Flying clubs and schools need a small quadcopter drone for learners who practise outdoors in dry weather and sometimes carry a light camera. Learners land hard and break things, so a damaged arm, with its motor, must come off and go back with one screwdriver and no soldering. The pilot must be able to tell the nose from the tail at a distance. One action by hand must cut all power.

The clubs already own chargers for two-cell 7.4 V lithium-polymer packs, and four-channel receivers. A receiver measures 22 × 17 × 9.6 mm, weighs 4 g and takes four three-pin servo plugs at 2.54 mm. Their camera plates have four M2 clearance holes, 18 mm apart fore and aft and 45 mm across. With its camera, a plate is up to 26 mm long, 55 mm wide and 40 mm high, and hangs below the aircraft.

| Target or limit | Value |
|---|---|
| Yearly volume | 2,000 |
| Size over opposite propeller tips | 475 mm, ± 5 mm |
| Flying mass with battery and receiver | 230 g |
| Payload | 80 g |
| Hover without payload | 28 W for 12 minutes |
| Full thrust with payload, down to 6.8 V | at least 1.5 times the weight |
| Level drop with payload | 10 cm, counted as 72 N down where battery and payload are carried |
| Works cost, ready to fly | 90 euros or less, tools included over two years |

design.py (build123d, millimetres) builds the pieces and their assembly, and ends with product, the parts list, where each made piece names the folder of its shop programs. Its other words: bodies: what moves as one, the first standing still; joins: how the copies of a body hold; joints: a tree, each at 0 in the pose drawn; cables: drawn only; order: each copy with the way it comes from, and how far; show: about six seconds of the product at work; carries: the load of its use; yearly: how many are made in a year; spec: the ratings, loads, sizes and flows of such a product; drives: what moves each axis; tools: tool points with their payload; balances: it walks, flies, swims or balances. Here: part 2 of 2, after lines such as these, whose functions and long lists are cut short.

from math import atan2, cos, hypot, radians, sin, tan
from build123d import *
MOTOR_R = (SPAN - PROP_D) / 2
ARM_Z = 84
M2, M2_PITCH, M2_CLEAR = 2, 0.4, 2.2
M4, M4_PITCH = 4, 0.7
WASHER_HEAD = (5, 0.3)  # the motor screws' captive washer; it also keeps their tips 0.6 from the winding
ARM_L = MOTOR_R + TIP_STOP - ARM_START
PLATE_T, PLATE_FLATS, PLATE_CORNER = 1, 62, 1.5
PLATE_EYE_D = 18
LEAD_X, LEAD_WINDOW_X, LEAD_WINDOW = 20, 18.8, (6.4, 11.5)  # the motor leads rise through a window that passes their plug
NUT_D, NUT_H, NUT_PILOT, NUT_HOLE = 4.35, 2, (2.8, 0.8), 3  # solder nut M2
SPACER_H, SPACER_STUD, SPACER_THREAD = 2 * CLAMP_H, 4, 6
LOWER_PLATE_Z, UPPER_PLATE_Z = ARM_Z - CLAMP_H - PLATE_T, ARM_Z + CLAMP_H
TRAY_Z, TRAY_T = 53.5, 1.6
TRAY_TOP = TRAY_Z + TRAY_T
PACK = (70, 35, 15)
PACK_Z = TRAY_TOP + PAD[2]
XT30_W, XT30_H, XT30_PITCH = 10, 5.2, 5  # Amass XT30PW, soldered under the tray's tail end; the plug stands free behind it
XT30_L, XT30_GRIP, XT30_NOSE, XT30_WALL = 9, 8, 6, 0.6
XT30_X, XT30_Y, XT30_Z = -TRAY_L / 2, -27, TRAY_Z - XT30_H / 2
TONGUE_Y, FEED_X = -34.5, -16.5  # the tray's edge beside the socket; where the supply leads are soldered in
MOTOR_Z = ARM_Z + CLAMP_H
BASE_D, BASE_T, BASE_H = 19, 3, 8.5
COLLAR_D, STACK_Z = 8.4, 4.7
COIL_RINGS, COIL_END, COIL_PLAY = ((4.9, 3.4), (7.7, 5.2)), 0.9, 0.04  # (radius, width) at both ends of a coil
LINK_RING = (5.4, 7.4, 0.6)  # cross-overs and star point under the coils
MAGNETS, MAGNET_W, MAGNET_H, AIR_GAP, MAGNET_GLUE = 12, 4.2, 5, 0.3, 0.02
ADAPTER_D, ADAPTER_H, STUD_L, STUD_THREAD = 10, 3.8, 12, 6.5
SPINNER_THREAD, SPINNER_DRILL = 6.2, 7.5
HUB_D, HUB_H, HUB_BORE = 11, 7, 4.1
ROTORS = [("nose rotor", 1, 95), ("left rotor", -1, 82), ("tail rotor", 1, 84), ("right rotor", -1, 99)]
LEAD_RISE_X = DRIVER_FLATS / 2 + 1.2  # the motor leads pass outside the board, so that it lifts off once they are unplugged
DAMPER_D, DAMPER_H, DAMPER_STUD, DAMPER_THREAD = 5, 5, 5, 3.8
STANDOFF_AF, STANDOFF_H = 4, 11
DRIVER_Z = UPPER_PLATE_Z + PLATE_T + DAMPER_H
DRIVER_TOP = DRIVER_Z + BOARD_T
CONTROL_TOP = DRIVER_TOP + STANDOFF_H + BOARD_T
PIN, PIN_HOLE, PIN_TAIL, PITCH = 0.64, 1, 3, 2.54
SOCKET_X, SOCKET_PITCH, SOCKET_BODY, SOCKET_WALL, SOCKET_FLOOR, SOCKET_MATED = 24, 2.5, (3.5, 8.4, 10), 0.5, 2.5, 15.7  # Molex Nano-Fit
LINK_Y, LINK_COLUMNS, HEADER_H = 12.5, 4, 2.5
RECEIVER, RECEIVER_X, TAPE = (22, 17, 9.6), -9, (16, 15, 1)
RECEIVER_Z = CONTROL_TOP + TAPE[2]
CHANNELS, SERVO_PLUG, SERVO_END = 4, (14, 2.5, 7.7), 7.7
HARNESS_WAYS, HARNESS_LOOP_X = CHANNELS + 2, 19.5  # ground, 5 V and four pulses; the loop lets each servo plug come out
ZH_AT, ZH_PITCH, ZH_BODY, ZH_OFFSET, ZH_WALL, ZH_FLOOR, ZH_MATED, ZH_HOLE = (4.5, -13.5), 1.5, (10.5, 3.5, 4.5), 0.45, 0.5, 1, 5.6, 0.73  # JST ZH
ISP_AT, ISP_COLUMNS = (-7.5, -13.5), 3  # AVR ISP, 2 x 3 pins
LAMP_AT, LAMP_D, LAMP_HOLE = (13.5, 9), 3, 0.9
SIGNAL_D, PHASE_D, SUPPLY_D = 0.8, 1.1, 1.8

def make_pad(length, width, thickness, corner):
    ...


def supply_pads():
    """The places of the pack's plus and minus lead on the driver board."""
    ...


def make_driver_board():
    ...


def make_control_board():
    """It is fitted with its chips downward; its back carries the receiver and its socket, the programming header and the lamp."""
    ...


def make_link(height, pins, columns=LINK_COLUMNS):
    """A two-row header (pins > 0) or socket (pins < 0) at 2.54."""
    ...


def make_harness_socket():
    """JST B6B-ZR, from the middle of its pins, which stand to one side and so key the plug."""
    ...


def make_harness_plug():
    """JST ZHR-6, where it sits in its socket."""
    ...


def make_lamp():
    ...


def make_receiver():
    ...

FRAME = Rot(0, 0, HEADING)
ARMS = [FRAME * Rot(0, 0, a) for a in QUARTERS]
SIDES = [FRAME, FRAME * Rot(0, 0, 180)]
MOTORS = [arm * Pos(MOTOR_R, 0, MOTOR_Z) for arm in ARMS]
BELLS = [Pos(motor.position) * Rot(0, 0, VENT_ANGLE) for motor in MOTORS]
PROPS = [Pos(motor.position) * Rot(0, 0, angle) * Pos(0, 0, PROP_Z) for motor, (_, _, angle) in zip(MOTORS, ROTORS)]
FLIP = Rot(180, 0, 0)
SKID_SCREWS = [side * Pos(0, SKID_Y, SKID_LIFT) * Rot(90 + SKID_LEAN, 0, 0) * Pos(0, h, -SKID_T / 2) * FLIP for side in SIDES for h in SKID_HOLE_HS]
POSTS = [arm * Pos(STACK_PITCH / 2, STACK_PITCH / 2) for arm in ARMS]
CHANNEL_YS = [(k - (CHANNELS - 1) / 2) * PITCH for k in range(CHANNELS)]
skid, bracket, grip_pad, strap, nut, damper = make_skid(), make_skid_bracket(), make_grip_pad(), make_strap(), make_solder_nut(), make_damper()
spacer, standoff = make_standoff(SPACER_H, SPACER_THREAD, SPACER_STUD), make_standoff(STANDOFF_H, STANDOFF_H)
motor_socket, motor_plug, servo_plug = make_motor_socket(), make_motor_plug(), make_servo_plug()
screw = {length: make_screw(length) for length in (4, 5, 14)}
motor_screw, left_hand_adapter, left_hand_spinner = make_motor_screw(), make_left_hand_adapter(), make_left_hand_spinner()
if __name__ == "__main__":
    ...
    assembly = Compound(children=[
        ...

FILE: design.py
        *[place * Pos(0, 0, HUB_H / 2) * left_hand_spinner for place in PROPS[1::2]],  # Left-hand spinner
        *[post * Pos(0, 0, UPPER_PLATE_Z + PLATE_T) * damper for post in POSTS],  # Damper
        FRAME * Pos(0, 0, DRIVER_Z) * make_driver_board(),  # Driver board-1
        *[arm * Pos(SOCKET_X, 0, DRIVER_TOP) * motor_socket for arm in ARMS],  # Motor socket
        *[arm * Pos(SOCKET_X, 0, DRIVER_TOP) * motor_plug for arm in ARMS],  # Motor plug
        FRAME * Pos(0, LINK_Y, DRIVER_TOP) * make_link(HEADER_H, 6),  # Link header-1
        FRAME * Pos(0, LINK_Y, DRIVER_TOP + STANDOFF_H) * FLIP * make_link(STANDOFF_H - HEADER_H, -6.5),  # Link socket-1
        *[post * Pos(0, 0, DRIVER_TOP) * standoff for post in POSTS],  # Standoff
        FRAME * Pos(0, 0, CONTROL_TOP) * FLIP * make_control_board(),  # Control board-1
        *[post * Pos(0, 0, CONTROL_TOP) * screw[5] for post in POSTS],  # Board screw
        FRAME * Pos(*ISP_AT, CONTROL_TOP) * make_link(HEADER_H, 6, ISP_COLUMNS),  # Programming header-1
        FRAME * Pos(*LAMP_AT, CONTROL_TOP) * make_lamp(),  # Lamp-1
        FRAME * Pos(*ZH_AT, CONTROL_TOP) * make_harness_socket(),  # Harness socket-1
        FRAME * Pos(*ZH_AT, CONTROL_TOP) * make_harness_plug(),  # Harness plug-1
        FRAME * Pos(RECEIVER_X, 0, CONTROL_TOP) * make_pad(*TAPE, 1),  # Receiver tape-1
        FRAME * Pos(RECEIVER_X, 0, RECEIVER_Z) * make_receiver(),  # Receiver-1
        *[FRAME * Pos(SERVO_END - SERVO_PLUG[0] / 2, y, RECEIVER_Z + RECEIVER[2] / 2) * servo_plug for y in CHANNEL_YS],  # Servo plug
    ])


# ======== Product ========
def point(place, x=0, y=0, z=0):
    return [round(v, 3) for v in (place * Pos(x, y, z)).position]


def way(place, x, y, z):
    return [round(v, 4) for v in ((place * Pos(x, y, z)).position - place.position).normalized()]


def copies(name, count, group=0):
    """The names of the copies of one group (one motor, one side), `count` to a group."""
    return [f"{name}-{group * count + k + 1}" for k in range(count)]


def cable(d, colour, place, path):
    return {"d": d, "finish": f"{colour} rubber", "through": [["frame", point(place, *at), way(place, *along)] for at, along in path]}


def motor_lead(arm, side):
    """From the winding down through the clamp, along the tube, up through the plate, round the board's edge and into the plug."""
    y, pin, bend, drop = side * (PHASE_D + 0.05), side * SOCKET_PITCH, 3 * PHASE_D, MOTOR_R + 6.8
    under, top = DRIVER_Z - bend, DRIVER_TOP + SOCKET_MATED
    down, inward, up, outward = (0, 0, -1), (-1, 0, 0), (0, 0, 1), (1, 0, 0)
    return cable(PHASE_D, ("red", "black", "blue")[side + 1], arm, [
        ((drop, y, MOTOR_Z + STACK_Z - COIL_END - LINK_RING[2] + 0.1), down), ((drop, y, ARM_Z + bend), down), ((drop - bend, y, ARM_Z), inward),
        ((LEAD_X + bend, y, ARM_Z), inward), ((LEAD_X, y, ARM_Z + bend), up), ((LEAD_X, y, under - bend), up), ((LEAD_X + bend, y, under), outward),
        ((LEAD_RISE_X - bend, y, under), outward), ((LEAD_RISE_X, y, under + bend), up), ((SOCKET_X + 2 * bend, pin, top), up),
        ((SOCKET_X + bend, pin, top + bend), inward), ((SOCKET_X, pin, top), down)])


def pole_y(pole):
    """Plus (0) is the socket's inner pin, minus (1) its outer one."""
    return XT30_Y + (0.5 - pole) * XT30_PITCH


def supply_lead(pole):
    """From the driver board down between the plates, past a spacer, over the lower plate's edge and down to the tray."""
    (x, y), bend, down, out = supply_pads()[pole], 3 * SUPPLY_D, (0, 0, -1), (-1, -1, 0)
    beside = lambda r, z: ((-r + (pole - 0.5) * 7.5) / 2 ** 0.5, (-r - (pole - 0.5) * 7.5) / 2 ** 0.5, z)  # r along the diagonal, on either side of it
    edge = PLATE_FLATS / 2 + SUPPLY_D + 1
    return cable(SUPPLY_D, ("red", "black")[pole], FRAME, [
        ((x, y, DRIVER_Z), down), ((x, y, DRIVER_Z - 2), down), (beside(PLATE_EYE_D / 2 + 1, ARM_Z), out), (beside(edge - bend, ARM_Z), out), (beside(edge, ARM_Z - bend), down),
        (beside(edge, LOWER_PLATE_Z - 2), down), ((FEED_X, pole_y(pole), TRAY_TOP + 2), down), ((FEED_X, pole_y(pole), TRAY_TOP), down)])


def pack_lead(pole):
    """From the pack's tail end round and down to the plug."""
    bend, tail, y, z = 3.7 * SUPPLY_D + pole * 2, XT30_X - XT30_GRIP, pole * 3 - 13, PACK_Z + PACK[2] / 2
    return cable(SUPPLY_D, ("red", "black")[pole], FRAME, [
        ((-PACK[0] / 2, y, z), (-1, 0, 0)), ((tail, y, z), (-1, 0, 0)), ((tail - bend, (y + pole_y(pole)) / 2, (z + XT30_Z) / 2), (0, pole_y(pole) - y, XT30_Z - z)),
        ((tail, pole_y(pole), XT30_Z), (1, 0, 0))])


def harness_lead(k):
    """Ground and 5 V go to the first servo plug, a pulse to each of the four; all loop round to the harness plug, one over the other."""
    y, z = CHANNEL_YS[max(k - 2, 0)], RECEIVER_Z + RECEIVER[2] / 2 + (min(k, 2) - 1) * PITCH
    bend, turn = 3 * SIGNAL_D, HARNESS_LOOP_X - 5
    pin, top = ZH_AT[0] + ((HARNESS_WAYS - 1) / 2 - k) * ZH_PITCH, CONTROL_TOP + ZH_MATED
    over = top + bend + k * (SIGNAL_D + 0.1)
    return cable(SIGNAL_D, ("brown", "red", "orange", "yellow", "green", "blue")[k], FRAME, [
        ((SERVO_END, y, z), (1, 0, 0)), ((SERVO_END + bend, y, z), (1, 0, 0)), ((HARNESS_LOOP_X, (y + ZH_AT[1]) / 2, (z + over) / 2 if k < 2 else over), (0, -1, 0)),
        ((turn, ZH_AT[1], over), (-1, 0, 0)), ((pin + over - top, ZH_AT[1], over), (-1, 0, 0)), ((pin, ZH_AT[1], top), (0, 0, -1))])


def put(names, source=None, travel=30, **more):
    return {"put": [names] if isinstance(names, str) else names, **({"from": source, "travel": travel} if source else {}), **more}


UP, DOWN = [0, 0, 1], [0, 0, -1]
ON_BOARD_BACK = ["Programming header-1", "Harness socket-1", "Lamp-1"]
PROPELLERS, ADAPTERS, SPINNERS = ([f"{name}-{n}" for n in (1, 2) for name in hands]
                                  for hands in (("Propeller CCW", "Propeller CW"), ("Propeller adapter", "Left-hand adapter"), ("Spinner", "Left-hand spinner")))


def rotor_copies(k):
    single = ("Motor shaft", "Bell cap", "Rotor ring", "Shaft washer", "Shaft clip")
    return [*(f"{name}-{k + 1}" for name in single), *copies("Magnet", MAGNETS, k), *copies("Bearing inner ring", 2, k), *copies("Set screw", 2, k), ADAPTERS[k], PROPELLERS[k], SPINNERS[k]]


def arm_joins(k):
    """The tube is pinched between the clamp halves and keyed by their pegs, without glue, so arm and motor can be changed."""
    n = k + 1
    return [[f"Stator stack-{n}", f"Motor base-{n}", "glue"],
            # Outer rings and flux ring are pressed lightly and held by retaining compound as well
            *([name, f"Motor base-{n}", "press"] for name in copies("Bearing outer ring", 2, k)), [f"Rotor ring-{n}", f"Bell cap-{n}", "press"],
            # The finished bell is balanced with a spot of putty, the propeller by trimming
            *([name, f"Rotor ring-{n}", "glue"] for name in copies("Magnet", MAGNETS, k)),
            [f"Motor shaft-{n}", f"Bell cap-{n}", "press"], [f"Shaft clip-{n}", f"Motor shaft-{n}", "snap"],
            # The rubber ring is stretched over the tube
            [f"Dome ring-{n}", f"Arm-{n}", "press"], ["Dome-1", f"Arm-{n}", "snap"],
            # Plugs, the pack's too, hold by their spring contacts and come out by hand
            [f"Motor socket-{n}", "Driver board-1", "solder"], [f"Motor plug-{n}", f"Motor socket-{n}", "press"], [f"Servo plug-{n}", "Receiver-1", "press"]]


def arm_steps(k):
    """Bell and motor are built aside, then clamped on their arm. The leads' crimped contacts pass the tube one by one and then click into the plug."""
    n, outward = k + 1, way(ARMS[k], 1, 0, 0)
    lower, upper = zip(copies("Bearing outer ring", 2, k), copies("Bearing inner ring", 2, k))
    return [
        {"group": f"bell {n}", "steps": [put(f"Bell cap-{n}"), put(f"Motor shaft-{n}", DOWN), put(f"Rotor ring-{n}", DOWN), put(copies("Magnet", MAGNETS, k), DOWN)]},
        {"group": f"motor {n}", "steps": [
            put(f"Motor base-{n}"), put(list(lower), DOWN), put(list(upper), UP), put([f"Stator stack-{n}", f"Stator winding-{n}"], UP),
            put(f"@bell {n}", UP), put(f"Shaft washer-{n}", DOWN), put(f"Shaft clip-{n}", path=[[2.4 * v for v in way(BELLS[k], -1, 0, 0)], [0, 0, -10]]),
            put(ADAPTERS[k], UP), *(put(name, way(BELLS[k], side, 0, 0)) for name, side in zip(copies("Set screw", 2, k), (1, -1)))]},
        {"group": f"arm {n}", "steps": [
            put(f"Arm-{n}"), *([put("Nose sleeve-1", outward, ARM_L)] if k == 0 else []), put(f"Dome ring-{n}", way(ARMS[k], -1, 0, 0)),
            put(f"Motor clamp-{2 * n}", UP), put(f"@motor {n}", UP), put(f"Motor clamp-{2 * n - 1}", DOWN), put(copies("Motor screw", 4, k), DOWN),
            put(f"Root clamp-{2 * n}", UP), put(f"Root clamp-{2 * n - 1}", DOWN)]}]


def fit_arm(k):
    """The arm slides in between the plates, and two screws from below close its clamp; at the sides they take the skid bracket too."""
    slide_in, pair = put(f"@arm {k + 1}", way(ARMS[k], 1, 0, 0)), k // 2
    if k % 2 == 0:
        return [slide_in, put(copies("Frame screw", 2, pair), DOWN)]
    return [slide_in, put(f"Skid bracket-{pair + 1}", DOWN), put(copies("Bracket screw", 2, pair), DOWN, 40)]


def skid_steps(k):
    outward = way(SKID_SCREWS[2 * k], 0, 0, 1)
    return [put(f"Skid-{k + 1}", way(SIDES[k], 0, 1, 0), 10), put(copies("Skid screw", 2, k), outward, 10)]


def thread(male, d, pitch, z0, z1):
    return {"male": male, "d": d, "pitch": pitch, "from": [0, 0, z0], "to": [0, 0, z1]}


def made(folder, material, finish, **more):
    return {"folder": folder, "material": material, "finish": finish, **more}


def bought(name, material, finish, grams, **more):
    return {"bought": name, "material": material, "finish": finish, "grams": grams, **more}


STUD, SPINNER_NUT = thread(True, M4, M4_PITCH, ADAPTER_H + STUD_L - STUD_THREAD, ADAPTER_H + STUD_L), thread(False, M4, M4_PITCH, 0, SPINNER_THREAD)
BEARING = "ball bearing MR52ZZ 2 x 5 x 2.5"
STATOR = "wound stator 1803, epoxy-coated stack, nine coils of 19 turns 0.335 in star, motor 1800 rpm/V 0.36 ohm 7.4 V 33 W"
SOLDER_NUT = bought("solder nut M2, 4.35 x 2 with pilot, tinned steel", "free-cutting steel 11SMnPb30", "tin", 0.2, threads=[thread(False, M2, M2_PITCH, -NUT_PILOT[1], NUT_H)])
# Warm (0.44 ohm, and 0.27 in pack, leads and switches) a rotor gives 160 gf at full speed from a full pack down to 7.4 V, and 143 gf at 6.8 V
MOTOR_KT, MOTOR_RATED_A, MOTOR_PEAK_A, FULL_RPM = 0.0053, 3, 4.4, 7000
NO_LOAD_A, PACK_VOLTS = 0.2, 7.4

product = {
    "name": "Small quadcopter, 475 mm",
    "yearly": 2000,
    "pieces": {
        "Centre plate": made("centre_plate", "FR4", "black plastic"),
        "Upper plate": made("upper_plate", "FR4", "black plastic"),
        "Root clamp": made("root_clamp", "PA6-GF30", "black plastic"),
        "Motor clamp": made("motor_clamp", "PA6-GF30", "black plastic"),
        "Dome": made("dome", "PC", "#28282c clear", flexible=True),
        "Skid": made("skid", "FR4", "#3a393e plastic"),
        "Skid bracket": made("skid_bracket", "aluminium 5052-H32", "aluminium"),
        "Battery tray": made("battery_tray", "FR4", "black plastic"),
        "Grip pad": made("grip_pad", "foam", "black rubber"),
        "Motor base": made("motor_base", "aluminium 6061-T6", "#202022 anodised"),
        "Motor shaft": made("motor_shaft", "stainless steel 420", "stainless steel"),
        "Bell cap": made("bell_cap", "aluminium 6061-T6", "#202022 anodised"),
        "Rotor ring": made("rotor_ring", "mild steel S235", "blackened steel"),
        "Propeller adapter": made("propeller_adapter", "aluminium 6061-T6", "aluminium", threads=[STUD]),
        "Left-hand adapter": made("left_hand_adapter", "aluminium 6061-T6", "aluminium", threads=[STUD]),
        "Spinner": made("spinner", "aluminium 6061-T6", "#0a8fd8 anodised", threads=[SPINNER_NUT]),
        "Left-hand spinner": made("left_hand_spinner", "aluminium 6061-T6", "#0a8fd8 anodised", threads=[SPINNER_NUT]),
        "Propeller CCW": made("propeller_ccw", "PA6", "#303034 plastic"),
        "Propeller CW": made("propeller_cw", "PA6", "#303034 plastic"),
        "Driver board": made("driver_board", "FR4", "black plastic"),
        "Control board": made("control_board", "FR4", "black plastic"),
        "Frame screw": {"bought": "ISO7045 M2x14"},
        "Bracket screw": {"bought": "ISO7045 M2x14"},
        "Spacer screw": {"bought": "ISO7045 M2x5"},
        "Board screw": {"bought": "ISO7045 M2x5"},
        "Skid screw": {"bought": "ISO7045 M2x4", "finish": "blackened steel"},
        "Tray screw": {"bought": "ISO7045 M2x4"},
        "Set screw": {"bought": "ISO4026 M2x4"},
        "Motor screw": bought("pan head screw M2 x 12 with captive washer, ISO 10644", "cold-heading steel C10C", "zinc steel", 0.44, threads=[thread(True, M2, M2_PITCH, 0, WASHER_HEAD[1] - 12)]),
        "Frame nut": SOLDER_NUT,
        "Payload nut": SOLDER_NUT,
        "Arm": bought("pull-wound carbon-fibre tube 5 x 3.5, cut to length and cross-drilled by its supplier", "carbon fibre", "#2b2b30 plastic", 2.05),
        "Shaft clip": {"bought": "DIN6799 1.5"},
        "Dome ring": {"bought": "ORING 4.8x1.5"},
        "Nose sleeve": bought("heat-shrink sleeve 6.4 / 3.2, yellow", "LDPE", "#f2d94a plastic", 0.5),
        "Stator stack": bought(STATOR, "electrical steel M270-35A", "#2a2c2a paint", 2.8),
        "Stator winding": bought(STATOR, "copper", "copper", 2.3),
        "Magnet": bought("arc magnet NdFeB N45SH 1.4 x 4.2 x 5", "neodymium", "nickel", 0.21),
        "Bearing outer ring": bought(BEARING, "bearing steel 100Cr6", "steel", 0.13),
        "Bearing inner ring": bought(BEARING, "bearing steel 100Cr6", "steel", 0.07),
        "Shaft washer": bought("shim washer 2 x 3.2 x 0.3", "brass C260", "brass", 0.01),
        "Damper": bought("vibration damper M2 male-female 5 x 5", "rubber", "black rubber", 0.4,
                         threads=[thread(False, M2, M2_PITCH, 0, DAMPER_THREAD), thread(True, M2, M2_PITCH, DAMPER_H, DAMPER_H + DAMPER_STUD)]),
        "Standoff": bought("nylon standoff M2 x 11", "PA6", "black plastic", 0.15, threads=[thread(False, M2, M2_PITCH, 0, STANDOFF_H)]),
        "Spacer": bought("nylon standoff M2 x 9, male-female", "PA6", "black plastic", 0.13,
                         threads=[thread(False, M2, M2_PITCH, 0, SPACER_THREAD), thread(True, M2, M2_PITCH, SPACER_H, SPACER_H + SPACER_STUD)]),
        "Motor socket": bought("connector Molex Nano-Fit 105309-1203, 5 A with 24 AWG", "PA6", "black plastic", 0.45),
        "Motor plug": bought("plug Molex Nano-Fit 105307-1203 with contacts, 5 A with 24 AWG", "PA6", "black plastic", 0.45),
        "Programming header": bought("pin header 2 x 3, 2.54", "PBT-GF30", "black plastic", 0.3),
        "Harness socket": bought("connector JST B6B-ZR, 1 A", "PA6", "white plastic", 0.15),
        "Harness plug": bought("plug JST ZHR-6 with contacts, 1 A", "PA6", "white plastic", 0.1),
        "Lamp": {"bought": "LED 3", "finish": "red plastic"},
        "Link header": bought("pin header 2 x 4, 2.54", "PBT-GF30", "black plastic", 0.4),
        "Link socket": bought("pin socket 2 x 4, 2.54", "PBT-GF30", "black plastic", 0.6),
        "Receiver": bought("radio receiver 2.4 GHz, 4 channels, 5 V 0.2 W, built-in aerial", "ABS", "black plastic", 4),
        "Receiver tape": bought("double-sided foam tape 1 mm", "foam", "grey rubber", 0.05),
        "Servo plug": bought("servo plug, 3 ways at 2.54", "PA6", "black plastic", 0.3),
        "Battery": bought("lithium-polymer battery pack 2S 7.4 V 1000 mAh 25C", "PVC", "#3c4048 plastic", 58),
        "Battery strap": bought("hook-and-loop strap 10 x 150", "fabric", "black fabric", 0.8),
        "Supply socket": bought("connector XT30PW-M, 15 A, 30 A peak", "PA6", "#e8b81c plastic", 1.2),
        "Battery plug": bought("plug XT30U-F, 15 A, 30 A peak", "PA6", "#e8b81c plastic", 0.9),
    },
    "bodies": {"frame": ["Centre plate-1"], **{name: rotor_copies(k) for k, (name, _, _) in enumerate(ROTORS)}},
    "joins": [
        *(join for k in range(4) for join in arm_joins(k)),
        # Screws and nuts that go into metal, and the set screws, have medium thread lock
        ["Nose sleeve-1", "Arm-1", "press"],  # shrunk on by heat
        *([name, "Upper plate-1", "solder"] for name in copies("Frame nut", 8)),
        *([name, "Battery tray-1", "solder"] for name in (*copies("Payload nut", 4), "Supply socket-1")), *([name, "Battery tray-1", "glue"] for name in copies("Grip pad", 2)),
        *([name, held, "tie"] for name in copies("Battery strap", 2) for held in ("Battery-1", "Battery tray-1")),
        ["Battery plug-1", "Supply socket-1", "press"], ["Harness plug-1", "Harness socket-1", "press"], ["Link header-1", "Driver board-1", "solder"],
        *([name, "Control board-1", "solder"] for name in ("Link socket-1", *ON_BOARD_BACK)),
        ["Receiver tape-1", "Control board-1", "glue"], ["Receiver-1", "Receiver tape-1", "glue"],
    ],
    "joints": [{"name": name, "type": "hinge", "on": "frame", "moves": name, "at": point(motor, z=BASE_H), "axis": [0, 0, hand]} for motor, (name, hand, _) in zip(MOTORS, ROTORS)],
    "drives": [{"joint": name, "by": [f"Stator winding-{k + 1}", f"Rotor ring-{k + 1}"], "rated": round(MOTOR_KT * (MOTOR_RATED_A - NO_LOAD_A), 3),
                "peak": round(MOTOR_KT * (MOTOR_PEAK_A - NO_LOAD_A), 3), "speed": 6 * FULL_RPM, "brake": False} for k, (name, _, _) in enumerate(ROTORS)],
    "tools": [{"on": "Battery tray-1", "at": [0, 0, TRAY_Z], "payload_kg": 0.08}],
    "balances": True,
    # Supply rails
    #   VBAT  7.4 V (8.4 V full), 3.8 A in hover, 18 A peak: pack > XT30 on the tray > two 18 AWG leads > 20 A fuse > planes of the driver board > four bridges
    #   +5V   0.1 A, 0.25 A while the sounder beeps: low-dropout regulator on the driver board, always on > link header > control board > harness > receiver
    #   +3V3  0.03 A a board: one regulator on each, for the microcontrollers, the motion sensor and the lamp; it holds down to 4 V at the pack
    # Motors: each has its own microcontroller, six-transistor bridge and 10 milliohm shunt on the driver board; three 24 AWG leads in the arm and a 5 A plug
    #   carry 1.8 A in hover and 4.4 A peak (3.6 A rms a lead). The idle phase gives the rotor's position: there is no encoder and no brake.
    # Sensors: gyroscope and accelerometer on the control board, over I2C; pack voltage through a divider and the link header; each motor's current on its shunt.
    # Inputs: throttle, roll, pitch and yaw come through the six-lead harness; four pulse outputs go down the link header to the bridges.
    # Stop: the XT30 plug cuts everything. Nothing else takes power from the controller or the receiver: the switch in the pack's plus lead is still missing.
    # Firmware goes in by the ISP header and the drivers' C2 pads. Each driver holds its motor to the peak current and switches it off after 0.3 s of stall.
    #   The controller steadies the flight, beeps and flashes from 6.8 V, comes down slowly from 6.4 V, and stops the motors 2 s after the signal is lost
    "cables": [*(motor_lead(arm, side) for arm in ARMS for side in (-1, 0, 1)), *(supply_lead(pole) for pole in (0, 1)), *(pack_lead(pole) for pole in (0, 1)),
               *(harness_lead(k) for k in range(HARNESS_WAYS))],
    "order": [
        *(step for k in range(4) for step in arm_steps(k)),
        {"group": "upper plate", "steps": [put("Upper plate-1"), put(copies("Frame nut", 8), UP), put(copies("Spacer", 4), DOWN), put(copies("Damper", 4), UP)]},
        {"group": "tray", "steps": [put("Battery tray-1"), put(copies("Payload nut", 4), UP), put("Supply socket-1", DOWN), put(copies("Grip pad", 2), UP)]},
        {"group": "driver", "steps": [put("Driver board-1"), put([*copies("Motor socket", 4), "Link header-1"], UP)]},
        {"group": "control", "steps": [put("Control board-1"), put("Link socket-1", DOWN), put(ON_BOARD_BACK, UP)]},
        put("Centre plate-1"), put("@upper plate", UP), put(copies("Spacer screw", 4), DOWN), *(step for k in range(4) for step in fit_arm(k)),
        put("@tray", DOWN), put(copies("Tray screw", 4), DOWN), *skid_steps(0), *skid_steps(1),
        put("@driver", UP), put(copies("Motor plug", 4), UP), put(copies("Standoff", 4), UP), put("@control", UP), put(copies("Board screw", 4), UP),
        put("Receiver tape-1", UP), put("Receiver-1", UP),
        *(put(name, path=[[9 * v for v in way(FRAME, 1, 0, 0)], [0, 0, 15]]) for name in copies("Servo plug", CHANNELS)), put("Harness plug-1", UP),
        put("Dome-1", UP, 60), put(PROPELLERS, UP), put(SPINNERS, UP),
        put("Battery-1", way(FRAME, -1, 0, 0), 90), put(copies("Battery strap", 2), in_place="wound"), put("Battery plug-1", way(FRAME, -1, 0, 0)),
    ],
    "show": [{"move": {name: 360 for name, _, _ in ROTORS}, "seconds": 1.5},
             {"move": {name: 2160 for name, _, _ in ROTORS}, "seconds": 2, "steady": True},
             {"move": {name: 3600 + 360 * hand for name, hand, _ in ROTORS}, "seconds": 1.5, "steady": True},
             {"move": {name: 4680 for name, _, _ in ROTORS}, "seconds": 1.5, "steady": True}],
    "carries": [{"on": ["Battery tray-1"], "newtons": 0.8}],
    "spec": {"grams": 230, "volts": PACK_VOLTS, "watts": 28, "run_hours": 0.2,  # flying mass with pack and receiver; power and time in hover
             "loads": [{"on": "Battery tray-1", "newtons": 72, "way": DOWN}]},  # pack and payload in a level drop of 10 cm
}
